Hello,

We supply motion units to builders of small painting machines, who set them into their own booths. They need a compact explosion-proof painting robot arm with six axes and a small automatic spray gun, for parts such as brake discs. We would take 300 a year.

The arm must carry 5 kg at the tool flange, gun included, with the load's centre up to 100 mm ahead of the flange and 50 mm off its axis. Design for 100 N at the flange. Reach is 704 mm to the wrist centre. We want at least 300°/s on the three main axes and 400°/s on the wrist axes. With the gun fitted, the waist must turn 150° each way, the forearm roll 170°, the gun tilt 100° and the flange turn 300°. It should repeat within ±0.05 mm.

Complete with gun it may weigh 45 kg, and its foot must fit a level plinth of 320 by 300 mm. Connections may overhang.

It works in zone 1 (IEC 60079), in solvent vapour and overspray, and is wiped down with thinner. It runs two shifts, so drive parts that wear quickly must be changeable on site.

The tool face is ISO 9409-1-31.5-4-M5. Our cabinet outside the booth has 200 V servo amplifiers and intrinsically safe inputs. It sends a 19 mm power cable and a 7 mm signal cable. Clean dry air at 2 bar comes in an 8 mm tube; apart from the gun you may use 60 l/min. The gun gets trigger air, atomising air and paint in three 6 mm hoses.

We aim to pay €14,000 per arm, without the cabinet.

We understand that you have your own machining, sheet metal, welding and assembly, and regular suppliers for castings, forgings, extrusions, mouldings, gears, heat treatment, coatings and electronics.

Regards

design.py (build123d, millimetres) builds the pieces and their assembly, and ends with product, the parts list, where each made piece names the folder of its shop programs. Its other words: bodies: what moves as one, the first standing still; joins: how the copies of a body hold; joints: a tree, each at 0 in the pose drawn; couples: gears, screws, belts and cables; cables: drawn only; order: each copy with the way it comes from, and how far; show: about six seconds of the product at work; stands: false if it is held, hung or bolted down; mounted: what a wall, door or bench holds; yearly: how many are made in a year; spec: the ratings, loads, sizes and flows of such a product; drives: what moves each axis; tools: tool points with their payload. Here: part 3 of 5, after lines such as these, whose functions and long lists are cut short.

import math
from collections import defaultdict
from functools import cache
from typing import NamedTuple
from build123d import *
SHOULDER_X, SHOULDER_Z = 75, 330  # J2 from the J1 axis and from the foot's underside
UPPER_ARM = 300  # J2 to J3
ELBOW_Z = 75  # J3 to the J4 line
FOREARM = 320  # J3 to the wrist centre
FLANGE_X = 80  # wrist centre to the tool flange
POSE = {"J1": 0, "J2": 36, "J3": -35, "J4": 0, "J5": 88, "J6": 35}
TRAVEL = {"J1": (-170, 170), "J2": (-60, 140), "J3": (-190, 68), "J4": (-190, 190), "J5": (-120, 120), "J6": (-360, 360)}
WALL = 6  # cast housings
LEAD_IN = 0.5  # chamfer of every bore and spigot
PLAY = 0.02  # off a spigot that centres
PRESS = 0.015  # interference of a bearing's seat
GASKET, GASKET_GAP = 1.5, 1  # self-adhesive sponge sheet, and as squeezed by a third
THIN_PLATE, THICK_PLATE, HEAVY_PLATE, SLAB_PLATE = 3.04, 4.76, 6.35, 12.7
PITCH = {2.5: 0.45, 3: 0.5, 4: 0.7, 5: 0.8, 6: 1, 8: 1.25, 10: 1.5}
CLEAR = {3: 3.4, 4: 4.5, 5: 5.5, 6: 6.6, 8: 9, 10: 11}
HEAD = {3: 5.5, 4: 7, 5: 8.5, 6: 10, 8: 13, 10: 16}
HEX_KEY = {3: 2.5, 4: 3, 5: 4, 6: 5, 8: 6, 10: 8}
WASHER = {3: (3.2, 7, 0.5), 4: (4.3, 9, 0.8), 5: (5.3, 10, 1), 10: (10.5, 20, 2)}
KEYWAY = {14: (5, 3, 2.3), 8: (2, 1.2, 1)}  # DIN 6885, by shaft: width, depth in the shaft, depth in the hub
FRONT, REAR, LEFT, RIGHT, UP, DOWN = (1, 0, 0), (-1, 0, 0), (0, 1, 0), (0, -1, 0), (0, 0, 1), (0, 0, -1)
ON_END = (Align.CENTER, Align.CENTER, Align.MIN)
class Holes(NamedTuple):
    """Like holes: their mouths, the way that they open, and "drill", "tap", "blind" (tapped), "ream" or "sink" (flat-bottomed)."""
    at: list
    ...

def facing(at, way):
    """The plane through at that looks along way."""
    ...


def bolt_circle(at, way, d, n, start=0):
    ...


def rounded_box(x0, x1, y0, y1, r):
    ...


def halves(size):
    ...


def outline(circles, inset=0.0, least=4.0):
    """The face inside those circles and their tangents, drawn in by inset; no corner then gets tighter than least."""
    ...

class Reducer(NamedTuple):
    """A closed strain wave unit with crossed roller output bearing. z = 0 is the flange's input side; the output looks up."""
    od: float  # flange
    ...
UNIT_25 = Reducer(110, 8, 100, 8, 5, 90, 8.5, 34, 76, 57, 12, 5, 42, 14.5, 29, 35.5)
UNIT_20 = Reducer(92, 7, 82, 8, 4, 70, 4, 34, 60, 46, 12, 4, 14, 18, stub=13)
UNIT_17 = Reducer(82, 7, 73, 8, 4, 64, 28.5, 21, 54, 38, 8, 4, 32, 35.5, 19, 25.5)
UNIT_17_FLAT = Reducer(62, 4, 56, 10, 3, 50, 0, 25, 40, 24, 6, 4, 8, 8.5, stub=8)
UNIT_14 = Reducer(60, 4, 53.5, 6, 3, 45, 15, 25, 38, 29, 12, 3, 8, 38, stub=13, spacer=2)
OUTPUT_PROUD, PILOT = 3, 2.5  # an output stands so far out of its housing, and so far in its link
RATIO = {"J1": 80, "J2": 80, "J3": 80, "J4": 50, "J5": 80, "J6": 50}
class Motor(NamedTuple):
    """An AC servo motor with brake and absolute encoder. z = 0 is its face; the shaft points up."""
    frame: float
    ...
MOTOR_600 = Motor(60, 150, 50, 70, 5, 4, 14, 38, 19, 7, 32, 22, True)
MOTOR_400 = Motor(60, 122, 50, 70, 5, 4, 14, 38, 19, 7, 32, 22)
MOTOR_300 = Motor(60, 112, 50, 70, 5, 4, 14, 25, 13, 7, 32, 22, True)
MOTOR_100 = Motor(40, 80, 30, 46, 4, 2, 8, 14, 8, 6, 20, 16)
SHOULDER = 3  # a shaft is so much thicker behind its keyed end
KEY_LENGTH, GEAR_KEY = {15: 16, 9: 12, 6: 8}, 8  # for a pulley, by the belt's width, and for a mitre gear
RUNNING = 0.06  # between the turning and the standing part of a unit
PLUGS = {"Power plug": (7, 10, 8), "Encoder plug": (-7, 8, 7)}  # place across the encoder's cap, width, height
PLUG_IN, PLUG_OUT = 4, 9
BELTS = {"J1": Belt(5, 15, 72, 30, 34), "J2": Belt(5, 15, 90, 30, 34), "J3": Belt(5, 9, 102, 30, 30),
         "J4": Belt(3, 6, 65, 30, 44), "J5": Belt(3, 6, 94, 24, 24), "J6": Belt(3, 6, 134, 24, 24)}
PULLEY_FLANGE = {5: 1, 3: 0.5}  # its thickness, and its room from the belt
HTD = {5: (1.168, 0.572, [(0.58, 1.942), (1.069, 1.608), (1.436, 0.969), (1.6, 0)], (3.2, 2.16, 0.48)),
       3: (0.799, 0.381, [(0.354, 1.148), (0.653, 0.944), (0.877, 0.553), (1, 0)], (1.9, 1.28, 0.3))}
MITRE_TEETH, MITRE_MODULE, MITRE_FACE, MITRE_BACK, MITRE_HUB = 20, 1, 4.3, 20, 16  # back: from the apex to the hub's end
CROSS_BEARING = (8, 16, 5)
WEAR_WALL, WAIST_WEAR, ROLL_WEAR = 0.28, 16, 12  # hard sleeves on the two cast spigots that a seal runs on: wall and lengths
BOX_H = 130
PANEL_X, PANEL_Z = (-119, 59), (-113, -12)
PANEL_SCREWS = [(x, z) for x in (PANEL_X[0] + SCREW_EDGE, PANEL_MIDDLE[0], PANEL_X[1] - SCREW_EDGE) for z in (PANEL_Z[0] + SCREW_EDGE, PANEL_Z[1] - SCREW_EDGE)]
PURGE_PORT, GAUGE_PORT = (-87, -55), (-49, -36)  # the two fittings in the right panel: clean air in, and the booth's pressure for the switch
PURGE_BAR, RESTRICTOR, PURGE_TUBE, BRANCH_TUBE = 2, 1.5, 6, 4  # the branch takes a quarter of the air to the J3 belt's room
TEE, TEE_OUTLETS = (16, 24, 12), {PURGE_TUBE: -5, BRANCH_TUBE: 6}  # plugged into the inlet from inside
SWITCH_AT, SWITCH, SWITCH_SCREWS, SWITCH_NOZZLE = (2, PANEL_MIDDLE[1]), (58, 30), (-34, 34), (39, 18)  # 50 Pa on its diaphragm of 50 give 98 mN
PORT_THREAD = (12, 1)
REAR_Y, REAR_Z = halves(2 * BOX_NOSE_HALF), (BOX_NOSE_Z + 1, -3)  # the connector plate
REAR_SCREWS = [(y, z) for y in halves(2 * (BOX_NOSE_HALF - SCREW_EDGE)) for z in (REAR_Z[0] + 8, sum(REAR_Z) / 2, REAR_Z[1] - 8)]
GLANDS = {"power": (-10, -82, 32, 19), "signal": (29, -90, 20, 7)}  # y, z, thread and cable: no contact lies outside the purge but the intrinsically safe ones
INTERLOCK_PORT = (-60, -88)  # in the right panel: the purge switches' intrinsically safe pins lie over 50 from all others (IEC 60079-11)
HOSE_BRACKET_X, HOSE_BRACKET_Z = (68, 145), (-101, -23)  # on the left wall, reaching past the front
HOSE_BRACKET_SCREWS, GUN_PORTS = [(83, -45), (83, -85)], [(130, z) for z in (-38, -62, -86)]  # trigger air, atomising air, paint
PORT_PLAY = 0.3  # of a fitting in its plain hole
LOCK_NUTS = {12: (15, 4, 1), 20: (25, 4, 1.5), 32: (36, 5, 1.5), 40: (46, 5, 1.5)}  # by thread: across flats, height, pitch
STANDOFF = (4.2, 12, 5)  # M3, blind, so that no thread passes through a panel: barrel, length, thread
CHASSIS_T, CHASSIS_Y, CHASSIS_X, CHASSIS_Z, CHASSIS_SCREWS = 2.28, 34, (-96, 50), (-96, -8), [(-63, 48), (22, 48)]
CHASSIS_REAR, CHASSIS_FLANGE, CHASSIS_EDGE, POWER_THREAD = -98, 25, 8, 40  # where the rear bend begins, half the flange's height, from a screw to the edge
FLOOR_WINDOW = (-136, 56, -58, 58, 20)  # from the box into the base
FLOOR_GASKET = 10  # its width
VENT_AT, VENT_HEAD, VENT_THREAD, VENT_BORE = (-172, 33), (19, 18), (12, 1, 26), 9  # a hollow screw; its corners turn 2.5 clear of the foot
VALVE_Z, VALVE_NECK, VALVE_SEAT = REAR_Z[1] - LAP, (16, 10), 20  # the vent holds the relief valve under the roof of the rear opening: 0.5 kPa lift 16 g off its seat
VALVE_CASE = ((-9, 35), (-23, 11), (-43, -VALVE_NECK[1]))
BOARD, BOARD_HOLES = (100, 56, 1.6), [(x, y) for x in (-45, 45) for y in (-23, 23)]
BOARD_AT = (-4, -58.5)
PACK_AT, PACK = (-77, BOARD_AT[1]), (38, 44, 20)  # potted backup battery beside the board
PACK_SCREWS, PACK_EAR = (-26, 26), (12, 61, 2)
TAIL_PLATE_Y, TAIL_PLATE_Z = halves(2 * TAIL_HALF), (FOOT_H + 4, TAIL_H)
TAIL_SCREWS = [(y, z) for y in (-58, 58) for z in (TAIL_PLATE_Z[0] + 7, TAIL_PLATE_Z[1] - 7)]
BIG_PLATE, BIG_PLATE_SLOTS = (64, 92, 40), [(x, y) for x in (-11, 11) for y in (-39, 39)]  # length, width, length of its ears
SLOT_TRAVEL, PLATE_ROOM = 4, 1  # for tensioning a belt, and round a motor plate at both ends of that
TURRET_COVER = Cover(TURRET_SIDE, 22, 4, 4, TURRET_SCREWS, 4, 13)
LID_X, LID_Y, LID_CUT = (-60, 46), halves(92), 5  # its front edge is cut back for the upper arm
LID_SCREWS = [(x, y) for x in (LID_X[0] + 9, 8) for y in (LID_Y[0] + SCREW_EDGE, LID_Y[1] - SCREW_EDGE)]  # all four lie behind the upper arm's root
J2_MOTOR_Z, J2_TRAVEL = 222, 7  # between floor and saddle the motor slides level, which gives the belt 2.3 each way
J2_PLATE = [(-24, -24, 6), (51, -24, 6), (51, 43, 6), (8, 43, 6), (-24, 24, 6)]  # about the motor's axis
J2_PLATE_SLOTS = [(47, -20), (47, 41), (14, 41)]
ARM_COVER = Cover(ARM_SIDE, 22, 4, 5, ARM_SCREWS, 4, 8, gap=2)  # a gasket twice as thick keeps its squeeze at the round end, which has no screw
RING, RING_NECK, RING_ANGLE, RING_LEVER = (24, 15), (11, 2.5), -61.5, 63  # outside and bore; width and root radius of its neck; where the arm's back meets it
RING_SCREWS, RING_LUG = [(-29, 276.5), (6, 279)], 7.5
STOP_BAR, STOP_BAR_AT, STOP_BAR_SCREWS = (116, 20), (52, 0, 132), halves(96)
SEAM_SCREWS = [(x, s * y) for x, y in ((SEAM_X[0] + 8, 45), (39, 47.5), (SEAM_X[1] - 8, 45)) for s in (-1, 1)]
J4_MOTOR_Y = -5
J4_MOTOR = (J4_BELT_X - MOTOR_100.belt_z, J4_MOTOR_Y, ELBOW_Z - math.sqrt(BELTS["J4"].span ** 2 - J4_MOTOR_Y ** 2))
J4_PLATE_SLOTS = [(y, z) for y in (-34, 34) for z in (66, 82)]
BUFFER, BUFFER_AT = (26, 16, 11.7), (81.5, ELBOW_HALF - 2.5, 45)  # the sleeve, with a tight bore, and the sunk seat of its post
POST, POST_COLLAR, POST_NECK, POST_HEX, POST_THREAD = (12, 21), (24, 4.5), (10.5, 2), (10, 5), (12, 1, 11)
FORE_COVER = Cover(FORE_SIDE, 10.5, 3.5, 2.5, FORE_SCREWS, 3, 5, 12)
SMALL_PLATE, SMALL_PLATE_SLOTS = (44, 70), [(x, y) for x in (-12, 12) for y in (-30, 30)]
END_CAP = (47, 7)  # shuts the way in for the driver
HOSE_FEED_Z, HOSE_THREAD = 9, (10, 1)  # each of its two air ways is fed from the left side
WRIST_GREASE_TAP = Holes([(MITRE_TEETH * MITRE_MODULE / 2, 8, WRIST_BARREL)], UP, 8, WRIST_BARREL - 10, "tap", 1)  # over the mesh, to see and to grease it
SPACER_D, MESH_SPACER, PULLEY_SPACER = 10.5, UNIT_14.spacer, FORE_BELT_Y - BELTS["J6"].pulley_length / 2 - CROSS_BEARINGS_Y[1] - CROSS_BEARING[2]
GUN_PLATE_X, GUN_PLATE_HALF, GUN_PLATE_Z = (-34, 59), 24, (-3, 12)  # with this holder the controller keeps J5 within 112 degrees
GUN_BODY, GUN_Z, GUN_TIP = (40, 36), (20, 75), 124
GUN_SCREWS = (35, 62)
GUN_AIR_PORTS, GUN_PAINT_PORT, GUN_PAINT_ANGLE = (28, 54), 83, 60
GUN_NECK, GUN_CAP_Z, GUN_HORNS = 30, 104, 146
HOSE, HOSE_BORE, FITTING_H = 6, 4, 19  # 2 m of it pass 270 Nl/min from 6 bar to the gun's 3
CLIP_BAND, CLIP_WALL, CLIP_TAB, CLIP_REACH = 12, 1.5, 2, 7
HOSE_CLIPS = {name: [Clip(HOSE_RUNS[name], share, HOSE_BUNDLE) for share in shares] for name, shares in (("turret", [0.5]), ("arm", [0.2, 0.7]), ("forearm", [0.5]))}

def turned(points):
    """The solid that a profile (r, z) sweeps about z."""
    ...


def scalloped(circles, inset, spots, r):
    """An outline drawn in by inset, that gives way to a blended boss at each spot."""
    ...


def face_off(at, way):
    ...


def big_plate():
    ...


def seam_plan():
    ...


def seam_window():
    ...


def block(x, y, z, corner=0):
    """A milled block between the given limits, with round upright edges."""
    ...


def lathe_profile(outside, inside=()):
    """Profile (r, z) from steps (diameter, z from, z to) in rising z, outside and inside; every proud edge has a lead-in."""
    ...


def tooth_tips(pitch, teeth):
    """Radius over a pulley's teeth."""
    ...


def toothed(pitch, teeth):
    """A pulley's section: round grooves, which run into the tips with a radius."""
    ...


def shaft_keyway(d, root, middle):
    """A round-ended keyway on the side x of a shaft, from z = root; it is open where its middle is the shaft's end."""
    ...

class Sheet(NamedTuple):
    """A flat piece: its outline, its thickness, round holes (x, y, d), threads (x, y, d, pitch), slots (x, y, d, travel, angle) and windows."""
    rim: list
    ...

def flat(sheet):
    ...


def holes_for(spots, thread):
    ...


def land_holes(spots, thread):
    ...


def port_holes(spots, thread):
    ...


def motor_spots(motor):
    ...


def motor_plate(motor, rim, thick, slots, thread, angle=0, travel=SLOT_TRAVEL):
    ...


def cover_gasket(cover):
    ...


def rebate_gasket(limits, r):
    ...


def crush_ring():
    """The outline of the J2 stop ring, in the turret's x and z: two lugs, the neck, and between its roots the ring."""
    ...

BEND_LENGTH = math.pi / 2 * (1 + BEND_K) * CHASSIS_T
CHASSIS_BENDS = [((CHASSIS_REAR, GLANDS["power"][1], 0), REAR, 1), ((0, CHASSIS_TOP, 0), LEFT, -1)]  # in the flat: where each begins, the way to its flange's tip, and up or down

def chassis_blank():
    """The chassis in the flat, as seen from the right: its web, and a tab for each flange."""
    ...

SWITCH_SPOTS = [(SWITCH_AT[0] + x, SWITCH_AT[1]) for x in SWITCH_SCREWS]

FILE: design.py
PANEL_RIM = rounded_box(*PANEL_X, *PANEL_Z, 5)
BOARD_SPOTS = [(BOARD_AT[0] + x, BOARD_AT[1] + y) for x, y in BOARD_HOLES]
PACK_SPOTS = [(PACK_AT[0], PACK_AT[1] + z) for z in PACK_SCREWS]
J4_AXIS = (-J4_MOTOR_Y, ELBOW_Z - J4_MOTOR[2])  # seen from the J4 motor
J4_PLATE = [(-15, -15, 5), (15, -15, 5), (27, 12, -6), (J4_AXIS[0] + 34, J4_AXIS[1] - 12, 6), (J4_AXIS[0] + 34, J4_AXIS[1] + 11, 6), (J4_AXIS[0], J4_AXIS[1] + 3, -25),
            (J4_AXIS[0] - 34, J4_AXIS[1] + 11, 6), (J4_AXIS[0] - 34, J4_AXIS[1] - 12, 6), (-27, 9, -6)]
SHEETS = {
    "Right panel": Sheet(PANEL_RIM, THIN_PLATE, holes_for(PANEL_SCREWS, 4) + port_holes((PURGE_PORT, GAUGE_PORT, INTERLOCK_PORT), PORT_THREAD[0]) + [(*p, STANDOFF[0]) for p in SWITCH_SPOTS]),
    "Left panel": Sheet(PANEL_RIM, THIN_PLATE, holes_for(PANEL_SCREWS, 4)),
    "Connector plate": Sheet(rounded_box(*REAR_Y, *REAR_Z, 4), THICK_PLATE, holes_for(REAR_SCREWS, 4) + [(y, z, thread + PORT_PLAY) for y, z, thread, _ in GLANDS.values()]),
    "Hose bracket": Sheet(rounded_box(*HOSE_BRACKET_X, *HOSE_BRACKET_Z, 8), THICK_PLATE, holes_for(HOSE_BRACKET_SCREWS, 5) + port_holes(GUN_PORTS, PORT_THREAD[0])),
    "Chassis": chassis_blank(),
    "Base cover": Sheet(rounded_box(*TAIL_PLATE_Y, *TAIL_PLATE_Z, 3), HEAVY_PLATE, holes_for(TAIL_SCREWS, 4)),
    "Turret lid": Sheet(rounded_box(LID_X[0], LID_X[1] - LID_CUT, *LID_Y, 12), THICK_PLATE, holes_for(LID_SCREWS, 4)),
    "Stop ring": Sheet(crush_ring(), SLAB_PLATE, [(*crush_ring()[3][:2], RING[1])], [(*p, 8, PITCH[8]) for p in RING_SCREWS]),
    "Stop bar": Sheet(rounded_box(*halves(STOP_BAR[0]), *halves(STOP_BAR[1]), 7), HEAVY_PLATE, slots=[(y, 0, CLEAR[6], SLOT_TRAVEL, 0) for y in STOP_BAR_SCREWS]),
    "Large motor plate": motor_plate(MOTOR_400, big_plate(), HEAVY_PLATE, BIG_PLATE_SLOTS, 4),
    "Shoulder motor plate": motor_plate(MOTOR_600, J2_PLATE, HEAVY_PLATE, J2_PLATE_SLOTS, 4, travel=J2_TRAVEL),
    "Roll motor plate": motor_plate(MOTOR_100, J4_PLATE, THICK_PLATE, [(y - J4_MOTOR_Y, z - J4_MOTOR[2]) for y, z in J4_PLATE_SLOTS], 4, 90),
    "Wrist motor plate": motor_plate(MOTOR_100, rounded_box(*halves(SMALL_PLATE[0]), *halves(SMALL_PLATE[1]), 6), THICK_PLATE, SMALL_PLATE_SLOTS, 3),
    "Panel gasket": rebate_gasket(PANEL_X + PANEL_Z, 10),
    "Connector gasket": rebate_gasket(REAR_Y + REAR_Z, 7),
    "Floor gasket": Sheet([(x, y, r + FLOOR_GASKET) for x, y, r in rounded_box(*FLOOR_WINDOW)], GASKET, windows=[rounded_box(*FLOOR_WINDOW)]),
    "Base gasket": rebate_gasket(TAIL_PLATE_Y + TAIL_PLATE_Z, 6),
    "Lid gasket": rebate_gasket(LID_X + LID_Y, 14),
    "Turret gasket": cover_gasket(TURRET_COVER),
    "Arm gasket": cover_gasket(ARM_COVER),
    "Elbow gasket": Sheet(seam_plan(), GASKET, land_holes(SEAM_SCREWS, 4), windows=[lambda: scalloped(seam_window(), WALL + 1, SEAM_SCREWS, 6.5)]),
    "Forearm gasket": cover_gasket(FORE_COVER),
}


def make_right_panel():
    return flat(SHEETS["Right panel"])


def make_left_panel():
    return flat(SHEETS["Left panel"])


def make_connector_plate():
    return flat(SHEETS["Connector plate"])


def make_hose_bracket():
    return flat(SHEETS["Hose bracket"])


def make_chassis():
    with BuildPart() as chassis:
        add(flat(SHEETS["Chassis"]))
        for at, way, up in CHASSIS_BENDS:
            start, way = Vector(at), Vector(way)
            axis = Axis(start + (0, 0, CHASSIS_T * (0.5 + 1.5 * up)), way.cross(Vector(UP)) * up)
            flange = split(bisect_by=Plane(start + way * BEND_LENGTH, z_dir=way), mode=Mode.PRIVATE)
            split(bisect_by=Plane(start, z_dir=way), keep=Keep.BOTTOM)
            revolve(chassis.faces().sort_by(Axis(start, way))[-1], axis, 90)
            add(flange.translate(way * -BEND_LENGTH).rotate(axis, 90))
    return chassis.part


def make_base_cover():
    return flat(SHEETS["Base cover"])


def make_turret_lid():
    return flat(SHEETS["Turret lid"])


def make_stop_ring():
    return flat(SHEETS["Stop ring"])


def make_stop_bar():
    return flat(SHEETS["Stop bar"])


def make_large_motor_plate():
    return flat(SHEETS["Large motor plate"])


def make_shoulder_motor_plate():
    return flat(SHEETS["Shoulder motor plate"])


def make_roll_motor_plate():
    return flat(SHEETS["Roll motor plate"])


def make_wrist_motor_plate():
    return flat(SHEETS["Wrist motor plate"])


def make_panel_gasket():
    return flat(SHEETS["Panel gasket"])


def make_connector_gasket():
    return flat(SHEETS["Connector gasket"])


def make_floor_gasket():
    return flat(SHEETS["Floor gasket"])


def make_base_gasket():
    return flat(SHEETS["Base gasket"])


def make_lid_gasket():
    return flat(SHEETS["Lid gasket"])


def make_turret_gasket():
    return flat(SHEETS["Turret gasket"])


def make_arm_gasket():
    return flat(SHEETS["Arm gasket"])


def make_elbow_gasket():
    return flat(SHEETS["Elbow gasket"])


def make_forearm_gasket():
    return flat(SHEETS["Forearm gasket"])


def make_encoder_board():
    with BuildPart() as board:
        with BuildSketch():
            Rectangle(*BOARD[:2])
            with Locations(*BOARD_HOLES):
                Circle(1.6, mode=Mode.SUBTRACT)
        extrude(amount=BOARD[2])
    return board.part


# ================================================================ bought pieces
def ring(inside, outside, low, high):
    return turned([(inside / 2, low), (outside / 2, low), (outside / 2, high), (inside / 2, high)])


def hexagon(flats, low, high):
    with BuildPart() as prism:
        with BuildSketch(Plane.XY.offset(low)):
            RegularPolygon(flats / 2, 6, major_radius=False)
        extrude(amount=high - low)
    return prism.part


def sunk(at, way, d, depth):
    """A plain blind hole."""
    return facing(at, way).location * ring(0, d, -depth, 0)


@cache
def cap_screw(d, length):
    r, head, tip = d / 2, HEAD[d] / 2, min(0.12 * d, 0.6)
    with BuildPart() as screw:
        add(turned([(0, -length), (r - tip, -length), (r, tip - length), (r, 0), (head, 0), (head, 0.9 * d), (head - 0.09 * d, d), (0, d)]))
        add(hexagon(HEX_KEY[d], 0.45 * d, d), mode=Mode.SUBTRACT)
    return screw.part


@cache
def set_screw(d, length):
    with BuildPart() as screw:
        add(turned([(0, -length), (0.38 * d, -length), (d / 2, 0.12 * d - length), (d / 2, 0), (0, 0)]))
        add(hexagon(d / 2, -0.39 * length, 0), mode=Mode.SUBTRACT)
    return screw.part


@cache
def washer(d):
    return ring(*WASHER[d][:2], 0, WASHER[d][2])


@cache
def captive_screw(d, length):
    """z = 0 is the underside of its washer."""
    _, outside, thick = WASHER[d]
    with BuildPart() as screw:
        add([Pos(0, 0, thick) * cap_screw(d, length), ring(0, outside, 0, thick)])
    return screw.part


@cache
def parallel_key(width, length):
    """z = 0 lies on the floor of its keyway; its length runs along x."""
    with BuildPart() as key:
        with BuildSketch():
            SlotOverall(length, width)
        extrude(amount=width)
    return key.part


def hub_keyway(d, low, high):
    width, _, depth = KEYWAY[d]
    return block((0, d / 2 + depth), halves(width + PLAY), (low, high))


def spacer(length):
    return ring(CROSS_BEARING[0] + PLAY, SPACER_D, 0, length)


def grease_plug():
    with BuildPart() as plug:
        add(turned(lathe_profile([(WRIST_GREASE_TAP.d, -8, 0), (12, 0, 3)])))
        add(hexagon(4, -1, 3), mode=Mode.SUBTRACT)
    return plug.part


@cache
def dowel(d, length):
    return turned([(0, 0), (0.4 * d, 0), (d / 2, 0.1 * d), (d / 2, length - 0.1 * d), (0.4 * d, length), (0, length)])


@cache
def lip_seal(shaft, outside, width):
    """z = 0 is the air side."""
    r, h, lip = shaft / 2, (outside - shaft) / 2, min(width, (outside - shaft) * 0.8)
    case = [(0.93, 0), (1, 0.1), (1, 0.9), (0.93, 1), (0.76, 1), (0.72, 0.95), (0.72, 0.28)]
    edge = [(0.3, 0.28), (0.25, 0.42), (0.3, 0.56), (0.4, 0.6), (0.4, 0.88), (0.3, 0.95), (0.23, 0.95), (0, 0.72), (0.205, 0.28), (0.22, 0)]
    return turned([(r + a * h, b * width) for a, b in case] + [(r + a * lip, b * width) for a, b in edge])


def wear_sleeve(shaft, length):
    return ring(shaft - 2 * PRESS, shaft + 2 * WEAR_WALL, 0, length)


def end_cap():
    r, width = END_CAP[0] / 2, END_CAP[1]
    return turned([(0, 0), (r - 0.6, 0), (r, 0.7), (r, width - 0.7), (r - 0.6, width), (r - 2, width), (r - 2, 2), (0, 2)])


@cache
def race(bore, outside, width, outer):
    """One ring of a ball bearing; the outer one is drawn with the balls' room filled."""
    split = bore + 0.32 * (outside - bore)
    return ring(split + 0.4, outside, 0, width) if outer else ring(bore, split, 0, width)


def ball_size(bore, outside):
    return (outside - bore) / 4


@cache
def thin_race(bore, outside, width, outer):
    pitch, ball = (bore + outside) / 2, ball_size(bore, outside)
    inside, rim = (pitch + 0.6 * ball, outside) if outer else (bore, pitch - 0.6 * ball)
    with BuildPart() as part:
        with BuildSketch(Plane.XZ):
            with Locations(((inside + rim) / 4, width / 2)):
                Rectangle((rim - inside) / 2, width)
            chamfer(vertices(), 0.04 * width)
            with Locations((pitch / 2, width / 2)):
                Circle(0.52 * ball, mode=Mode.SUBTRACT)
        revolve(axis=Axis.Z)
    return part.part


@cache
def caged_balls(bore, outside, width, count=28):
    pitch, ball = (bore + outside) / 2, ball_size(bore, outside)
    with BuildPart() as balls:
        add(ring(pitch - 0.35 * ball, pitch + 0.35 * ball, width / 2 - 0.2 * ball, width / 2 + 0.6 * ball))
        with Locations((0, 0, width / 2)):
            with PolarLocations(pitch / 2, count):
                Sphere(ball / 2)
    return balls.part


def unit_inside(unit):
    """Of a strain wave unit: the cup's diameter, where its mouth and the output ring begin, and where the rollers run."""
    ring_z = unit.out_z - 2 * unit.out_thread - 2
    return round(0.68 * unit.body), 3 - unit.depth, ring_z, (ring_z + unit.out_z - OUTPUT_PROUD) / 2


def roller_vee(unit, play):
    r, z = (unit.out_d - PLAY + play) / 2, unit_inside(unit)[3]
    return [(r, z - 2), (r + 2, z), (r, z + 2)]


def output_taps(unit):
    return Holes(bolt_circle((0, 0, unit.out_z), UP, unit.out_pcd, unit.out_screws), UP, unit.out_thread, 2 * unit.out_thread)


def input_taps(unit):
    return Holes(bolt_circle((0, 0, -unit.in_z), DOWN, unit.in_pcd, 6) if unit.bore else [], DOWN, 3, 8)


def tapped(*patterns):
    for holes in patterns:
        for at in holes.at:
            add(sunk(at, holes.way, holes.d, holes.depth), mode=Mode.SUBTRACT)


@cache
def reducer_housing(unit):
    """Circular spline and outer ring of the crossed roller bearing."""
    cup, mouth, ring_z, _ = unit_inside(unit)
    r, top, low, rim, shaft = (unit.body - PLAY) / 2, unit.out_z - OUTPUT_PROUD, -unit.depth, roller_vee(unit, RUNNING), (unit.in_d + (SHOULDER if unit.stub else 0) + RUNNING) / 2
    below = [(r - LEAD_IN, low), (r, low + LEAD_IN), (r, 0)] if unit.depth else []
    with BuildPart() as housing:
        add(turned([(shaft, low), *below, (unit.od / 2, 0), (unit.od / 2, unit.flange), (r, unit.flange), (r, top - 1), (r - 1, top), (rim[0][0], top), *rim[::-1], (rim[0][0], ring_z - 0.5),
                    (cup / 2 + 1.5, ring_z - 0.5), (cup / 2 + 1.5, mouth + 8), (cup / 2 + RUNNING, mouth + 8), (cup / 2 + RUNNING, mouth - RUNNING), (shaft, mouth - RUNNING)]))
        tapped(Holes(bolt_circle((0, 0, unit.flange), UP, unit.pcd, unit.screws), UP, CLEAR[unit.thread], unit.flange))
    return housing.part


@cache
def reducer_output(unit):
    """Flexspline and inner ring of the crossed roller bearing."""
    cup, mouth, ring_z, _ = unit_inside(unit)
    rim, top = roller_vee(unit, 0), unit.out_z
    with BuildPart() as output:
        add(turned([(cup / 2 - 0.6, mouth), (cup / 2, mouth), (cup / 2, ring_z), (rim[0][0], ring_z), *rim, (rim[0][0], top - LEAD_IN), (rim[0][0] - LEAD_IN, top),
                    (unit.bore / 2, top), (unit.bore / 2, ring_z), (cup / 2 - 0.6, ring_z)]))
        tapped(output_taps(unit))
    return output.part


@cache
def reducer_input(unit):
    """Wave generator on its shaft."""
    cup, mouth, ring_z, _ = unit_inside(unit)
    shoulder = unit.stub - unit.in_z
    end = [(unit.in_d - PLAY, -unit.in_z, shoulder), (unit.in_d + SHOULDER, shoulder, mouth)] if unit.stub else [(unit.in_d - PLAY, -unit.in_z, mouth)]
    with BuildPart() as shaft:
        add(turned(lathe_profile([*end, (cup - 1.2 - RUNNING, mouth, mouth + 7), (unit.in_d, mouth + 7, ring_z - RUNNING)], [(unit.bore, -unit.in_z, ring_z - RUNNING)] if unit.bore else [])))
        tapped(input_taps(unit))
        if unit.stub:
            add(shaft_keyway(unit.in_d, shoulder - unit.spacer, shoulder - unit.spacer - GEAR_KEY / 2 if unit.spacer else -unit.in_z), mode=Mode.SUBTRACT)
    return shaft.part


def motor_length(motor, low, high):
    """A length of a motor's body; its corners give way to the screws."""
    with BuildPart() as body:
        with BuildSketch(Plane.XY.offset(low)):
            Rectangle(motor.frame, motor.frame)
            Rectangle(*[motor.pcd - HEAD[motor.thread] - 0.5] * 2, rotation=45, mode=Mode.INTERSECT)
        extrude(amount=high - low)
    return body.part


def motor_levels(motor):
    """Where the encoder and the brake end, from the back."""
    return motor.encoder - motor.length, motor.encoder + motor.brake - motor.length


def rotor_steps(motor, play):
    (cap, brake), shoulder = motor_levels(motor), motor.shaft_length - motor.stub
    return [(motor.shaft - PLAY + play, cap + 0.5, cap + 6 - play), (0.7 * motor.frame + play, cap + 6 - play, cap + 10 + play), (motor.shaft + play, cap + 10 + play, brake + 6 - play),
            (motor.frame / 2 + 10 * play, brake + 6 - play, play - motor.flange - 4), (motor.shaft + SHOULDER + play, play - motor.flange - 4, shoulder),
            (motor.shaft - PLAY + play, shoulder, motor.shaft_length)]


@cache
def motor_stator(motor):
    with BuildPart() as stator:
        add(motor_length(motor, motor_levels(motor)[1], -motor.flange))
        add(block(halves(motor.frame), halves(motor.frame), (-motor.flange, 0), motor.thread))
        add(turned(lathe_profile([(motor.pilot, -1, 2.5)])))
        add([ring(0, *step) for step in rotor_steps(motor, RUNNING)], mode=Mode.SUBTRACT)
        tapped(Holes([(*p, 0) for p in motor_spots(motor)], UP, CLEAR[motor.thread], motor.flange))
    return stator.part


@cache
def motor_brake(motor):
    with BuildPart() as brake:
        add(motor_length(motor, *motor_levels(motor)))
        add([ring(0, *step) for step in rotor_steps(motor, RUNNING)], mode=Mode.SUBTRACT)
    return brake.part


def socket_plane(motor, plug):
    """The mouth of a socket in the encoder's cap; the plug comes along z."""
    if motor.axial:
        return facing((motor.frame / 4, PLUGS[plug][0], PLUG_OUT - motor.length), DOWN)
    return facing((motor.frame / 2 - PLUG_OUT, PLUGS[plug][0], motor.encoder / 2 - motor.length), FRONT)


@cache
def keyed_plug(plug, less=0):
    with BuildPart() as body:
        with BuildSketch(Plane.XY.offset(-PLUG_IN)):
            Rectangle(*(size - less for size in PLUGS[plug][1:]))
            chamfer(vertices().group_by(Axis.Y)[-1], 1.5)
        extrude(amount=PLUG_IN + PLUG_OUT)
    return body.part


@cache
def motor_encoder(motor):
    with BuildPart() as cap:
        add(motor_length(motor, -motor.length, motor_levels(motor)[0]))
        if motor.axial:
            add(block((0, motor.frame), halves(2 * motor.frame), (-motor.length, PLUG_OUT - motor.length)), mode=Mode.SUBTRACT)
        else:
            face_off((motor.frame / 2 - PLUG_OUT, 0, 0), FRONT)
        add([socket_plane(motor, plug).location * keyed_plug(plug, 2 * PRESS) for plug in PLUGS], mode=Mode.SUBTRACT)
    return cap.part


@cache
def motor_rotor(motor):
    with BuildPart() as rotor:
        add(turned(lathe_profile(rotor_steps(motor, 0))))
        add(shaft_keyway(motor.shaft, motor.shaft_length - motor.stub, motor.shaft_length), mode=Mode.SUBTRACT)
    return rotor.part


def set_screw_size(shaft):
    return (4, 10) if shaft > 10 else (3, 4)


@cache
def stock_pulley(belt, shaft, flanged=True):
    """The motor's pulley of a belt, or its like without flanges. Keyway and set screw lie along x; z = 0 is its middle."""
    tips, half, flange = tooth_tips(belt.pitch, belt.small), belt.pulley_length / 2, PULLEY_FLANGE[belt.pitch]
    with BuildPart() as wheel:
        extrude(toothed(belt.pitch, belt.small), amount=half, both=True)
        if flanged:
            add([ring(0, 2 * tips + belt.pitch + 1, z, z + flange) for z in (-half, half - flange)])
        add([ring(0, shaft, -half, half), hub_keyway(shaft, -half, half), sunk((tips, 0, 0), FRONT, set_screw_size(shaft)[0], tips)], mode=Mode.SUBTRACT)
    return wheel.part


def belt_radii(belt):
    """Pitch radii of both pulleys, and the angle between the runs and the line of centres."""
    r1, r2 = (n * belt.pitch / (2 * math.pi) for n in (belt.small, belt.large))
    return r1, r2, math.asin((r1 - r2) / belt.span)


def along_belt(belt, span, s, h):
    """The point s along the loop, clockwise from the top of the motor's pulley, and h outside the pitch line."""
    r1, r2, a = belt_radii(belt)
    run, wrap = span * math.cos(a), r2 * (math.pi - 2 * a)
    if s < run:
        return (r1 + h) * math.sin(a) + s * math.cos(a), (r1 + h) * math.cos(a) - s * math.sin(a)
    if s < run + wrap:
        t = math.pi / 2 - a - (s - run) / r2
        return span + (r2 + h) * math.cos(t), (r2 + h) * math.sin(t)
    s -= run + wrap
    if s < run:
        return span + (r2 + h) * math.sin(a) - s * math.cos(a), -(r2 + h) * math.cos(a) - s * math.sin(a)
    t = a - math.pi / 2 - (s - run) / r1
    return (r1 + h) * math.cos(t), (r1 + h) * math.sin(t)


def timing_belt(belt):
    back, land, tooth, _ = HTD[belt.pitch]
    r1, r2, _ = belt_radii(belt)
    span, half = belt.span, [(u, -land - depth) for u, depth in tooth]
    inside = [along_belt(belt, span, (k + 0.5) * belt.pitch + u, h) for k in range(belt.teeth) for u, h in [(-u, h) for u, h in half[::-1]] + half]
    with BuildPart() as loop:
        extrude(Face(outline([(0, 0, r1 + back), (span, 0, r2 + back)]).outer_wire(), [Wire.make_polygon(inside)]), amount=belt.width / 2, both=True)
    return loop.part


MITRE_R = MITRE_TEETH * MITRE_MODULE / 2
MITRE_SCREW_Z = MITRE_BACK - 3.5


@cache
def mitre_gear():
    """The apex is the origin and the hub lies up z; a tooth stands on x."""
    cone = MITRE_R * math.sqrt(2)
    toe, root, slant = 1 - MITRE_FACE / cone, 1.25 * MITRE_MODULE / math.sqrt(2), Vector(1, 0, 1).normalized()
    heel = (MITRE_R - root, MITRE_R + root)
    sections = []
    for scale in (1, toe):
        foot, waist, tip = (Vector(u, h) * MITRE_MODULE * scale for u, h in ((0.86, -1.6), (0.72, 0), (0.3, 1)))
        other = [Vector(-p.X, p.Y) for p in (tip, waist, foot)]
        flanks = [Edge.make_three_point_arc(foot, waist, tip), Edge.make_line(tip, other[0]), Edge.make_three_point_arc(*other), Edge.make_line(other[2], foot)]
        sections.append(Plane(slant * cone * scale, x_dir=RIGHT, z_dir=slant) * Face(Wire(flanks)))
    with BuildPart() as tooth:
        loft(sections, ruled=True)
    with BuildPart() as gear:
        add(turned([(CROSS_BEARING[0] / 2, heel[1] * toe), (heel[0] * toe, heel[1] * toe), heel, (MITRE_HUB / 2, 2 * MITRE_R - MITRE_HUB / 2), (MITRE_HUB / 2, MITRE_BACK), (CROSS_BEARING[0] / 2, MITRE_BACK)]))
        with PolarLocations(0, MITRE_TEETH):
            add(tooth.part)
        add([hub_keyway(CROSS_BEARING[0], 0, MITRE_BACK), sunk((MITRE_HUB / 2, 0, MITRE_SCREW_Z), FRONT, 3, MITRE_HUB / 2)], mode=Mode.SUBTRACT)
    return gear.part


@cache
def p_clip(bore, tab=CLIP_REACH):
    """z = 0 is the seat of its tab."""
    reach, outside = bore / 2 + tab, bore / 2 + CLIP_WALL
    with BuildPart() as clip:
        with BuildSketch(Plane.XZ):
            with Locations((-5, 0)):
                Rectangle(reach + 5, CLIP_TAB, align=Align.MIN)
            with Locations((reach, outside + 0.1)):
                Circle(outside)
                Circle(bore / 2, mode=Mode.SUBTRACT)
        extrude(amount=CLIP_BAND / 2, both=True)
        add(sunk((0, 0, CLIP_TAB), UP, CLEAR[4], CLIP_TAB), mode=Mode.SUBTRACT)
    return clip.part


def fitting(flats, hex_h, steps, bores):
    """A turned body on a hexagon that seats on z = 0."""
    with BuildPart() as body:
        add(turned(lathe_profile(steps, bores)))
        add(hexagon(flats, 0, hex_h) - ring(0, max(d for d, _, _ in bores) + 0.5 if bores else 1, -1, hex_h + 1))
    return body.part


FITTING_SHANK = 6


@cache
def push_in_fitting():
    return fitting(13, 5, [(HOSE_THREAD[0], -FITTING_SHANK, 0), (11.8, 0, FITTING_H - 2.5), (10, FITTING_H - 2.5, FITTING_H)], [(HOSE_BORE + 0.5, -FITTING_SHANK, 2), (HOSE + 0.2, 2, FITTING_H)])


def paint_fitting():
    with BuildPart() as body:
        add(fitting(13, 4, [(HOSE_THREAD[0], -FITTING_SHANK, 0), (9.5, 0, FITTING_H)], [(HOSE_BORE, -FITTING_SHANK, 6), (HOSE + 0.2, 6, FITTING_H)]))
        add(hexagon(12, 8, FITTING_H - 1) - ring(0, 8, 0, FITTING_H))  # its union nut
    return body.part


PORT_OUT, PORT_IN, PORT_SHANK = 10, 16, 9  # a panel fitting outside and inside, and its thread


@cache
def lock_nut(thread):
    flats, height, _ = LOCK_NUTS[thread]
    return hexagon(flats, 0, height) - ring(0, thread, -1, height + 1)


@cache
def bulkhead(inner, outer, throat):
    return fitting(15, 4, [(10.5, -PORT_IN, -PORT_SHANK), (PORT_THREAD[0], -PORT_SHANK, 0), (13.5, 0, PORT_OUT)], [(inner + 0.2, -PORT_IN, -4), (throat, -4, -2), (outer + 0.2, -2, 4), (outer + 2.7, 4, 7), (outer + 1.9, 7, PORT_OUT)])


def paint_inlet():
    with BuildPart() as body:
        add(fitting(15, 4, [(10.5, -PORT_IN, -PORT_SHANK), (PORT_THREAD[0], -PORT_SHANK, 0), (9.5, 0, FITTING_H)], [(HOSE + 0.2, -PORT_IN, -4), (HOSE_BORE, -4, 6), (HOSE + 0.2, 6, FITTING_H)]))
        add(hexagon(12, 8, FITTING_H - 1) - ring(0, 8, 0, FITTING_H))  # its union nut
    return body.part


@cache
def collar(tube):
    """Its sleeve is barbed behind the body's lip."""
    r = tube / 2
    return turned([(r + 0.1, 5), (r + 0.8, 5), (r + 1.3, 7), (r + 0.9, 7), (r + 0.9, PORT_OUT), (6.5, PORT_OUT), (6.5, PORT_OUT + 2.5), (6, PORT_OUT + 3), (r + 0.1, PORT_OUT + 3)])


TEE_Z = -PORT_IN - 1 - TEE[2] / 2


def purge_tee():
    """In the inlet's frame: a stem, and a body with two push-in outlets that look to the rear."""
    with BuildPart() as tee:
        add([block(halves(TEE[0]), halves(TEE[1]), (TEE_Z - TEE[2] / 2, TEE_Z + TEE[2] / 2), 3), ring(0, PURGE_TUBE + 0.2 + 2 * PRESS, TEE_Z, -4)])
        add([ring(0, PURGE_TUBE - 2, TEE_Z, -4), sunk((0, max(TEE_OUTLETS.values()), TEE_Z), LEFT, PURGE_TUBE - 2, 11)], mode=Mode.SUBTRACT)
        add([sunk((-TEE[0] / 2, y, TEE_Z), REAR, d + 0.2, TEE[0] / 2 + 2) for d, y in TEE_OUTLETS.items()], mode=Mode.SUBTRACT)
    return tee.part


SWITCH_WAY = Vector(GAUGE_PORT[0] - SWITCH_AT[0], SWITCH_AT[1] - GAUGE_PORT[1]).normalized()
SWITCH_PORT, SWITCH_EAR = facing(SWITCH_WAY * SWITCH_NOZZLE[0] + (0, 0, SWITCH_NOZZLE[1]), SWITCH_WAY), (10, 2)


def pressure_switch():
    """One side of its diaphragm is open to the box; the other has a nozzle for the tube from the reference port."""
    with BuildPart() as case:
        add(turned(lathe_profile([(SWITCH[0], 0, SWITCH[1] - 7), (SWITCH[0] / 2, SWITCH[1] - 7, SWITCH[1])])))
        add(block(halves(2 * SWITCH_SCREWS[1] + SWITCH_EAR[0]), halves(SWITCH_EAR[0]), (0, SWITCH_EAR[1]), 3))
        add(SWITCH_PORT.location * ring(0, 8, -12, 0))
        add([SWITCH_PORT.location * ring(0, BRANCH_TUBE + 0.2, -9, 0), sunk((0, 0, 0), DOWN, 3, 6)], mode=Mode.SUBTRACT)
        tapped(Holes([(x, 0, SWITCH_EAR[1]) for x in SWITCH_SCREWS], UP, CLEAR[3], SWITCH_EAR[1]))
    return case.part


CONNECTOR_IN, CONNECTOR_SHANK, CONNECTOR_OUT, GLAND_OUT, CABLE_PLUG = 15, 11, 20, 30, (46, 9, 48)  # the plug: its coupling nut, which begins so far out, and its end

def connector(thread):
    """One ring of its pins is drawn"""
    with BuildPart() as shell:
        add(fitting(thread + 5, 4, [(thread - 3, -CONNECTOR_IN, -CONNECTOR_SHANK), (thread, -CONNECTOR_SHANK, 0), (thread + 2, 0, CONNECTOR_OUT)], [(1, -CONNECTOR_IN, 8), (thread - 2, 8, CONNECTOR_OUT)]))
        add(ring(0, 1.5, 1 - CONNECTOR_IN, 7))
        with Locations((0, 0, 8)):
            with PolarLocations(*((thread / 2 - 5, 12) if thread > PORT_THREAD[0] else (2.5, 4)), start_angle=45):
                Cylinder(0.6, 8, align=ON_END)
            with Locations((thread / 2 - 1, 0)):
                Box(2, 2, 11, align=ON_END)  # its key
    return shell.part


def cabinet_plug():
    """The end of the cabinet's power cable, in the connector's frame."""
    nut, start, end = CABLE_PLUG
    with BuildPart() as plug:
        add(turned(lathe_profile([(nut, start, CONNECTOR_OUT + 6), (POWER_THREAD - 2, CONNECTOR_OUT + 6, end - 10), (GLANDS["power"][3] + 9, end - 10, end)])))
        add([connector(POWER_THREAD), ring(POWER_THREAD - 2.2, POWER_THREAD + 2, start, CONNECTOR_OUT), ring(0, GLANDS["power"][3], end - 10, end)], mode=Mode.SUBTRACT)
    return plug.part


def cable_gland(port):
    """Its seal grips the cable's jacket under a pressure nut."""
    _, _, thread, cable_d = GLANDS[port]
    flats = LOCK_NUTS[thread][0]
    with BuildPart() as gland:
        add(fitting(flats, 6, [(thread, -CONNECTOR_SHANK, 0), (thread - 2, 0, GLAND_OUT)], [(cable_d, -CONNECTOR_SHANK, GLAND_OUT)]))
        add(hexagon(flats, GLAND_OUT / 2, GLAND_OUT - 3) - ring(0, cable_d + 1, 0, GLAND_OUT))
    return gland.part


VENT_Z = 7


def purge_vent():
    with BuildPart() as vent:
        add(hexagon(VENT_HEAD[0], 0, VENT_HEAD[1]).rotate(Axis.Z, 30))
        add(hexagon(HEX_KEY[10], VENT_HEAD[1] - 5, VENT_HEAD[1]), mode=Mode.SUBTRACT)  # screwed in from above
        add(ring(0, VENT_THREAD[0], -VENT_THREAD[2], 0))
        add([ring(0, VENT_BORE, -VENT_THREAD[2], VENT_Z + 4), sunk((-VENT_HEAD[0] / 2, 0, VENT_Z), REAR, VENT_BORE - 1, VENT_HEAD[0])], mode=Mode.SUBTRACT)
    return vent.part


VALVE_TAP = Holes([(0, 0, 0)], UP, VENT_THREAD[0], VENT_THREAD[2] + VALVE_Z + 2, pitch=VENT_THREAD[1])


def relief_valve():
    """Its disc, whose lift works the flow switch, is left out: it stands open all through the purge"""
    x, y, z = VALVE_CASE
    with BuildPart() as valve:
        add([block(x, y, z, 4), ring(0, VALVE_NECK[0], -VALVE_NECK[1], 0)])
        add(block(*((a + 4, b - 4) for a, b in (x, y)), (z[0] + 14, z[1] - 5), 2), mode=Mode.SUBTRACT)
        add([sunk((sum(x) / 2, sum(y) / 2, z[0]), DOWN, VALVE_SEAT, 15), ring(0, VENT_BORE, z[1] - 6, 0)], mode=Mode.SUBTRACT)
        tapped(VALVE_TAP)
    return valve.part


TERMINAL_T, TERMINAL_REACH = 0.8, 12


def ring_terminal():
    with BuildPart() as terminal:
        with BuildSketch():
            Circle(4.25)
            Rectangle(8, 3.4, align=(Align.MIN, Align.CENTER))
            Circle(2.15, mode=Mode.SUBTRACT)
        extrude(amount=TERMINAL_T)
        add(facing((7, 0, 2.05), FRONT).location * ring(2.4, 4, 0, TERMINAL_REACH - 7))
    return terminal.part


@cache
def standoff():
    """z = 0 is the panel's outside."""
    barrel, length, depth = STANDOFF
    with BuildPart() as post:
        add(ring(0, barrel + 2 * PRESS, 0, length))
        add(hexagon(barrel + 0.7, -0.3, 0))  # its head, which is clinched flush into the panel, is drawn lying on it
        add(ring(0, 3, length - depth, length), mode=Mode.SUBTRACT)
    return post.part


def battery_pack():
    with BuildPart() as pack:
        add([block(halves(x), halves(y), (0, z), 3) for x, y, z in (PACK, PACK_EAR)])
        tapped(Holes([(0, y, PACK_EAR[2]) for y in PACK_SCREWS], UP, CLEAR[3], PACK_EAR[2]))
    return pack.part


PAINT_WAY = Vector(FRONT).rotate(Axis.Z, GUN_PAINT_ANGLE)
GUN_PORT_TAPS = [Holes(at, way, HOSE_THREAD[0], FITTING_SHANK + 2, pitch=HOSE_THREAD[1]) for at, way in (
    ([(GUN_BODY[0] / 2, 0, z) for z in GUN_AIR_PORTS], FRONT), ([tuple(PAINT_WAY * (GUN_NECK / 2 + 3) + (0, 0, GUN_PAINT_PORT))], tuple(PAINT_WAY)))]
GUN_BACK_TAPS = Holes([(-GUN_BODY[0] / 2, 0, z) for z in GUN_SCREWS], REAR, 5, 8)
GUN_KNOB_TAP, GUN_CAP_TAP = Holes([(0, 14, GUN_CAP_Z - 9)], LEFT, 5, 8), Holes([(0, 0, GUN_CAP_Z)], DOWN, 20, 8, pitch=1)


def gun_body():
    with BuildPart() as gun:
        add(block(halves(GUN_BODY[0]), halves(GUN_BODY[1]), GUN_Z, 3))
        add(turned([(0, GUN_PLATE_Z[1] + 2), (7, GUN_PLATE_Z[1] + 2), (7, GUN_Z[1]), (GUN_NECK / 2 + 2, GUN_Z[1]), (GUN_NECK / 2, GUN_Z[1] + 13), (12, GUN_CAP_Z - 4), (12, GUN_CAP_Z),
                    (GUN_CAP_TAP.d / 2, GUN_CAP_Z), (GUN_CAP_TAP.d / 2, GUN_CAP_Z + GUN_CAP_TAP.depth), (0, GUN_CAP_Z + GUN_CAP_TAP.depth)]))
        add(sunk(GUN_PORT_TAPS[1].at[0], PAINT_WAY, 13, 10))
        tapped(*GUN_PORT_TAPS, GUN_BACK_TAPS, GUN_KNOB_TAP)
    return gun.part


def gun_air_cap():
    """Retaining ring, nozzle and the two horns that flatten the spray."""
    with BuildPart() as cap:
        add(turned([(0, GUN_CAP_Z), (12, GUN_CAP_Z), (13, GUN_CAP_Z + 1), (13, GUN_TIP - 6), (10, GUN_TIP - 3), (3, GUN_TIP - 2), (1.5, GUN_TIP), (0, GUN_TIP)]))
        with BuildSketch(Plane.XZ):
            Polygon((4, GUN_TIP - 4), (10, GUN_TIP - 4), (18, GUN_HORNS - 2), (14, GUN_HORNS), align=None)
            mirror(about=Plane.YZ)
        extrude(amount=3.5, both=True)
        tapped(GUN_CAP_TAP._replace(depth=GUN_CAP_TAP.depth + 1))
    return cap.part


def gun_fan_knob():
    return turned(lathe_profile([(GUN_KNOB_TAP.d, -7, 1.5), (12, 1.5, 8)]))


# ================================================================ assembly
FOOT = Pos(0, 0, BOX_H)
WAIST = FOOT * Rot(0, 0, POSE["J1"])
ARM = WAIST * Pos(SHOULDER_X, 0, SHOULDER_Z) * Rot(0, POSE["J2"], 0)
ELBOW = ARM * Pos(0, 0, UPPER_ARM) * Rot(0, POSE["J3"], 0)
FORE = ELBOW * Pos(0, 0, ELBOW_Z) * Rot(POSE["J4"], 0, 0)
WRIST = FORE * Pos(FOREARM, 0, 0) * Rot(0, POSE["J5"], 0)
TOOL = WRIST * Rot(POSE["J6"], 0, 0) * Plane((FLANGE_X, 0, 0), x_dir=UP, z_dir=FRONT).location
FRAME = {"base": FOOT, "turret": WAIST, "upper arm": ARM, "elbow": ELBOW, "forearm": FORE, "wrist": WRIST, "flange": TOOL}
PIECES, PLACES, BODIES = {}, defaultdict(list), defaultdict(list, base=[])
JOINS, JOINTS, COUPLES, DRIVES, GROUPS, SOCKETS = [], [], [], [], [], {}
PAINT, DARK_PAINT = "#c9c8c0 paint", "#8d8e89 paint"


def xyz(v):
    return [round(c, 5) + 0.0 for c in v]


def spot(frame, at=(0, 0, 0)):
    return (frame * Pos(Vector(at))).position


def heading(frame, way=UP):
    return spot(frame, way) - frame.position


def on(link, at, way=UP, x_dir=None):
    """A place on a link that looks along way."""
    return FRAME[link] * (Plane(at, x_dir=x_dir, z_dir=way) if x_dir else facing(at, way)).location


def fit(piece, body, *places):
    """Adds copies of a piece to a body and gives their names."""
    names = [f"{piece}-{len(PLACES[piece]) + k + 1}" for k in range(len(places))]
    PLACES[piece] += places
    BODIES[body] += names
    return names


def put(copies, frame, travel, way=UP):
    return [{"put": copies, "from": xyz(heading(frame, way)), "travel": travel}]


def led_in(piece, link, place, *moves):
    """A piece that goes round a corner: its moves in the link's frame, from its place outward."""
    return [{"put": fit(piece, link, place), "path": [xyz(heading(FRAME[link], move)) for move in moves]}]


def add_on(piece, body, place, travel, way=UP):
    return put(fit(piece, body, place), place, travel, way)


def group(name, steps):
    """What is built on the bench."""
    GROUPS.append({"group": name, "steps": steps})
    return ["@" + name]


def last(piece):
    return f"{piece}-{len(PLACES[piece])}"


def made(material, finish, *names, **more):
    PIECES.update({name: {"folder": name.lower().replace(" ", "_"), "material": material, "finish": finish, **more} for name in names})


def bought(piece, name, material, finish, grams, *threads, **more):
    PIECES[piece] = {"bought": name, "material": material, "finish": finish, "grams": grams, **({"threads": sum(threads, [])} if threads else {}), **more}
    return piece


def standard(piece, code, **more):
    PIECES[piece] = {"bought": code, **more}
    return piece


def female(holes):
    return [{"male": False, "d": holes.d, "pitch": holes.pitch or PITCH[holes.d], "from": xyz(at), "to": xyz(Vector(at) - Vector(holes.way) * holes.depth)} for at in holes.at]


def male(d, pitch, length, top=0):
    return [{"male": True, "d": d, "pitch": pitch, "from": [0, 0, top], "to": [0, 0, top - length]}]


def screws(body, frame, holes, grip, length, washers=False, travel=120):
    """Cap screws of grade 12.9, in bright zinc flake, into tapped holes, through what is grip thick. Small washers are captive; "toothed" ones make an earth."""
    # every thread is set with a locking sealant, which also closes the through holes of the reducers' and hubs' screws
    seats, steps, size = [frame * facing(at, holes.way).location * Pos(0, 0, grip) for at in holes.at], [], f"M{holes.d}x{length}"
    if washers and holes.d < 10:
        piece = bought(f"{'Earth' if washers == 'toothed' else 'Captive'} screw {size}", f"socket cap screw {size} with captive {'toothed' if washers == 'toothed' else 'plain'} washer, ISO 10644",
                       "alloy steel 42CrMo4", "zinc steel", round(0.0062 * holes.d ** 2 * (length + 3.5 * holes.d), 1), male(holes.d, PITCH[holes.d], length - WASHER[holes.d][2]))
        return put(fit(piece, body, *seats), seats[0], travel)
    if washers:
        steps += put(fit(standard(f"Washer M{holes.d}", f"ISO7089 M{holes.d}"), body, *seats), seats[0], travel)
        seats = [seat * Pos(0, 0, WASHER[holes.d][2]) for seat in seats]
    return steps + put(fit(standard(f"Screw {size}", f"ISO4762 {size}", finish="zinc steel"), body, *seats), seats[0], travel)


def grub(body, place, shaft, z=0):
    """The set screw that bears on a key, and keeps its wheel against the shoulder."""
    (d, length), (width, depth, _) = set_screw_size(shaft), KEYWAY[shaft]
    return add_on(standard(f"Set screw M{d}x{length}", f"ISO4026 M{d}x{length}"), body, place * facing((shaft / 2 - depth + width + length, 0, z), FRONT).location, 30)


def hinge(name, link, body, place, travel=None):
    JOINTS.append({"name": name, "type": "hinge", "on": link, "moves": body, "at": xyz(place.position), "axis": xyz(heading(place)), **({"range": travel} if travel else {})})


def pressed(piece, body, place, into, travel, way=DOWN):
    steps = add_on(piece, body, place, travel, way)
    JOINS.append([last(piece), into, "press"])
    return steps


def key_in(body, place, into, shaft, length, z):
    """A key in a shaft, with its middle at z."""
    width, depth, _ = KEYWAY[shaft]
    piece = bought(f"Key {width}x{width}x{length}", f"parallel key DIN6885 A {width} x {width} x {length}, steel C45", "steel C45", "steel", round(width ** 2 * length * 0.0074, 2))
    return pressed(piece, body, place * Plane((shaft / 2 - depth, 0, z), x_dir=UP, z_dir=FRONT).location, into, 10, UP)


def spacer_on(body, place, length, way):
    piece = bought(f"Spacer {length:g}", f"ground spacer ring {CROSS_BEARING[0]} x {SPACER_D} x {length:g}, steel, in steps of 0.05", "steel C45", "ground steel", round(0.28 * length, 1))
    return add_on(piece, body, place, 30, way)


def buffer_on(link, at, way):
    """An end stop: a post that is screwed into a link, and its sleeve."""
    bought("Buffer", "polyurethane buffer sleeve {} x {}, bore {}, 90 Shore A".format(*BUFFER), "TPU", "black rubber", 8)
    foot = on(link, at, way)
    return add_on("Buffer post", link, foot, 60) + pressed("Buffer", link, foot * Pos(0, 0, POST_COLLAR[1]), last("Buffer post"), POST[1] + 5, UP)


def seal(size, link, seat, into):
    piece = bought("Seal {}x{}x{}".format(*size), "rotary shaft seal {} x {} x {}, type A, fkm".format(*size), "rubber FKM", "brown rubber", round((size[1] ** 2 - size[0] ** 2) * size[2] * 0.0017, 1))
    return pressed(piece, link, on(link, Vector(seat.at) - Vector(seat.way) * LEAD_IN, -Vector(seat.way)), into, 90)


def wear_on(link, seal_size, length, at, way, into):
    piece = bought(f"Wear sleeve {seal_size[0]}", f"shaft wear sleeve {seal_size[0]} x {length}, wall {WEAR_WALL}, hard stainless", "stainless steel 304", "stainless steel", round(seal_size[0] * length * 0.007))
    return pressed(piece, link, on(link, at, way), into, 40, UP)


def bearing(size, name, place, outer, housing, inner, shaft, seat="press"):
    """Both rings of a ball bearing: the body and the seat of each."""
    if size[0] < 30:
        pieces = [(standard(f"Bearing {name} {part}", f"BEARING {name}"), body) for part, body in (("outer ring", outer), ("inner ring", inner))]
    else:
        sold, grams = "thin section bearing {} x {} x {}, radial, {} kN".format(*size, {50: 6.1, 60: 11.4}[size[0]]), (size[1] ** 2 - size[0] ** 2) * size[2] * 0.0042
        pieces = [(bought(f"Bearing {name} {part}", sold, "bearing steel", "ground steel", round(grams * share, 1)), body) for part, share, body in (("outer ring", 0.47, outer), ("inner ring", 0.41, inner), ("balls", 0.12, outer))]
    copies = [copy for piece, body in pieces for copy in fit(piece, body, place)]
    JOINS.extend([[copies[0], housing, seat], [copies[1], shaft, "glue"]])  # glued: a slip fit with a retaining compound that can be drawn again
    return copies


def stuck(gasket, link, place, seat):
    """A self-adhesive gasket on its seat."""
    copies = fit(gasket, link, place)
    JOINS.append([*copies, seat, "glue"])
    return copies


def closed(link, housing, cover, gasket, place, thick, taps, length, way=UP):
    """A gasket in its rebate, a flat cover whose sealing face looks against way, and their screws."""
    under = place * Pos(0, 0, -GASKET_GAP if way == UP else thick + GASKET_GAP - GASKET)
    steps = put(stuck(gasket, link, under, housing), place, 60, way) + (put(cover, place, 120, way) if isinstance(cover, list) else add_on(cover, link, place, 120, way))
    return steps + screws(link, FRAME[link], taps, thick, length)


def cast_cover(link, cover, place, gasket, under, taps, grip, length):
    """A cast cover, which gets its gasket on the bench, and its screws."""
    bench = [{"put": fit(cover, link, place)}] + put(stuck(gasket, link, under, last(cover)), place, 30, DOWN)
    return put(group(cover.lower(), bench), place, 120) + screws(link, FRAME[link], taps, grip, length)


def side_covers(link, name, half, cover, taps, length):
    steps, gasket, rim = [], f"{name.capitalize()} gasket", half + cover.gap
    for side, way, holes, y in zip(("Right", "Left"), (RIGHT, LEFT), taps, (SHEETS[gasket].thick - rim, rim)):
        steps += cast_cover(link, f"{side} {name} cover", on(link, (0, way[1] * rim, 0), way), gasket, on(link, (0, y, 0), RIGHT), holes, cover.gap + cover.lug, length)
    return steps + [step for clip in HOSE_CLIPS[name] for step in clip_on(link, clip)]


def belt_places(joint, link, face, way, axis, height):
    """Places of a belt and of its two pulleys, each turned so that a groove takes a tooth."""
    belt, way = BELTS[joint], Vector(way)
    run = Vector(axis) - Vector(face)
    plane = on(link, Vector(face) + way * height, way, run - way * run.dot(way))
    r1, r2, a = belt_radii(belt)
    turns = (math.pi / 2 - a + belt.pitch / 2 / r1, math.pi / 2 - a + (belt.span * math.cos(a) - belt.pitch / 2) / r2)
    return plane, plane * Rot(0, 0, math.degrees(turns[0])), plane * Pos(belt.span, 0, 0) * Rot(0, 0, math.degrees(turns[1]))


def clocked(place, like):
    """A place that is turned about its own axis until its x is another's."""
    return Plane(place.position, x_dir=heading(like, FRONT), z_dir=heading(place)).location


def pulley_on(body, place, belt, into, shaft, flanged=True):
    """A keyed pulley. The driven one has no flanges, so that the belt slides on from the side."""
    tips, length = tooth_tips(belt.pitch, belt.small), KEY_LENGTH[belt.width]
    name = bought(f"{'Pulley' if flanged else 'Plain pulley'} {belt.pitch}M {belt.small}x{belt.width}",
                  f"timing pulley HTD {belt.pitch}M, {belt.small} teeth, {belt.width} mm belt, bore {shaft} with keyway, no hub, {'two' if flanged else 'no'} flanges", "aluminium", "aluminium",
                  round(tips ** 2 * belt.pulley_length * 0.0072), female(Holes([(tips, 0, 0)], FRONT, set_screw_size(shaft)[0], tips - shaft / 2)))
    return key_in(body, place, into, shaft, length, (length - belt.pulley_length) / 2) + add_on(name, body, place, 30) + grub(body, place, shaft)


def gear_on(body, place, into):
    """A keyed mitre gear against its spacer."""
    shaft, length = CROSS_BEARING[0], GEAR_KEY
    bought("Mitre gear", f"mitre gear, module {MITRE_MODULE}, {MITRE_TEETH} teeth, bore {shaft} with keyway, hardened and lapped", "case-hardening steel 16MnCr5", "blackened steel", 16,
           female(Holes([(MITRE_HUB / 2, 0, MITRE_SCREW_Z)], FRONT, 3, (MITRE_HUB - shaft) / 2)))
    steps = spacer_on(body, place * Pos(0, 0, MITRE_BACK), MESH_SPACER, DOWN) + key_in(body, place, into, shaft, length, MITRE_BACK - length / 2)
    return steps + add_on("Mitre gear", body, place, 30, DOWN) + grub(body, place, shaft, MITRE_SCREW_Z)


class RobotAxis(NamedTuple):
    """One of the six axes: its links, its drive units and what the controller may ask of it (N m, N m, degrees a second)."""
    on: str
    moves: str
    unit: Reducer
    motor: Motor
    rated: float
    peak: float
    speed: float


AXES = {"J1": RobotAxis("base", "turret", UNIT_25, MOTOR_400, 80, 178, 350), "J2": RobotAxis("turret", "upper arm", UNIT_25, MOTOR_600, 110, 178, 350),
        "J3": RobotAxis("upper arm", "elbow", UNIT_20, MOTOR_300, 50, 96, 400), "J4": RobotAxis("elbow", "forearm", UNIT_17, MOTOR_100, 14, 42, 450),
        "J5": RobotAxis("forearm", "wrist", UNIT_17_FLAT, MOTOR_100, 14, 29, 450), "J6": RobotAxis("wrist", "flange", UNIT_14, MOTOR_100, 9, 23, 720)}
UNITS = {UNIT_25: ("Reducer 25", "size 25, hollow shaft, tilting moment 258 N m", (1110, 385, 280)), UNIT_20: ("Reducer 20", "size 20, input shaft", (650, 240, 135)),
         UNIT_17: ("Reducer 17", "size 17, hollow shaft with non-contact shields, drag 0.1 N m", (640, 180, 220)),
         UNIT_17_FLAT: ("Reducer 17 flat", "size 17, flat, input shaft, rated 15 N m", (265, 130, 65)), UNIT_14: ("Reducer 14", "size 14, input shaft", (250, 85, 55))}
MOTORS = {MOTOR_600: (600, 2200), MOTOR_400: (400, 1700), MOTOR_300: (300, 1500), MOTOR_100: (100, 600)}  # watts, grams


def reducer(joint, place, input_like, output):
    """The three parts of a joint's reducer, and the two hinges that they make."""
    axis = AXES[joint]
    name, kind, grams = UNITS[axis.unit]
    sold = f"strain wave reducer {kind}, {RATIO[joint]}:1, high torque, short build, sealed, with crossed roller bearing"
    housing = fit(bought(f"{name} housing", sold, "alloy steel 42CrMo4", "steel", grams[0]), axis.on, place)
    output = fit(bought(f"{name} output", sold, "alloy steel 42CrMo4", "ground steel", grams[1], female(output_taps(axis.unit))), axis.moves, output)
    shaft = fit(bought(f"{name} input", sold, "alloy steel 42CrMo4", "ground steel", grams[2], *([female(input_taps(axis.unit))] if axis.unit.bore else [])), f"{joint} input", clocked(place, input_like))
    hinge(joint, axis.on, axis.moves, place * Pos(0, 0, axis.unit.out_z), [a - POSE[joint] for a in TRAVEL[joint]])
    hinge(f"{joint} input", axis.on, f"{joint} input", place)
    COUPLES.append({"follows": f"{joint} input", "drive": joint, "ratio": -RATIO[joint], "between": shaft + output, "unit": True})
    return [{"put": housing + output + shaft}]


def hollow_input(joint, piece, pulley):
    """The pulley that is screwed to a hollow reducer's shaft."""
    shaft = PLACES[f"{UNITS[pulley.unit][0]} input"][-1]
    web = pulley.web if pulley.low < -pulley.web - 1 else -pulley.low
    return add_on(piece, f"{joint} input", shaft * Pos(0, 0, -pulley.unit.in_z), 30, DOWN) + screws(f"{joint} input", shaft, input_taps(pulley.unit), web, 10, travel=30)


def bolted(joint, taps, length):
    # a reducer's flange and output, and each hub's flange, are laid in a liquid gasket
    axis = AXES[joint]
    return screws(axis.on, FRAME[axis.on], taps, axis.unit.flange, length)


def output_screws(joint, holes, length, travel=170):
    axis = AXES[joint]
    return screws(axis.moves, FRAME[axis.moves], holes._replace(way=-Vector(holes.way), d=axis.unit.out_thread), holes.depth, length, travel=travel)
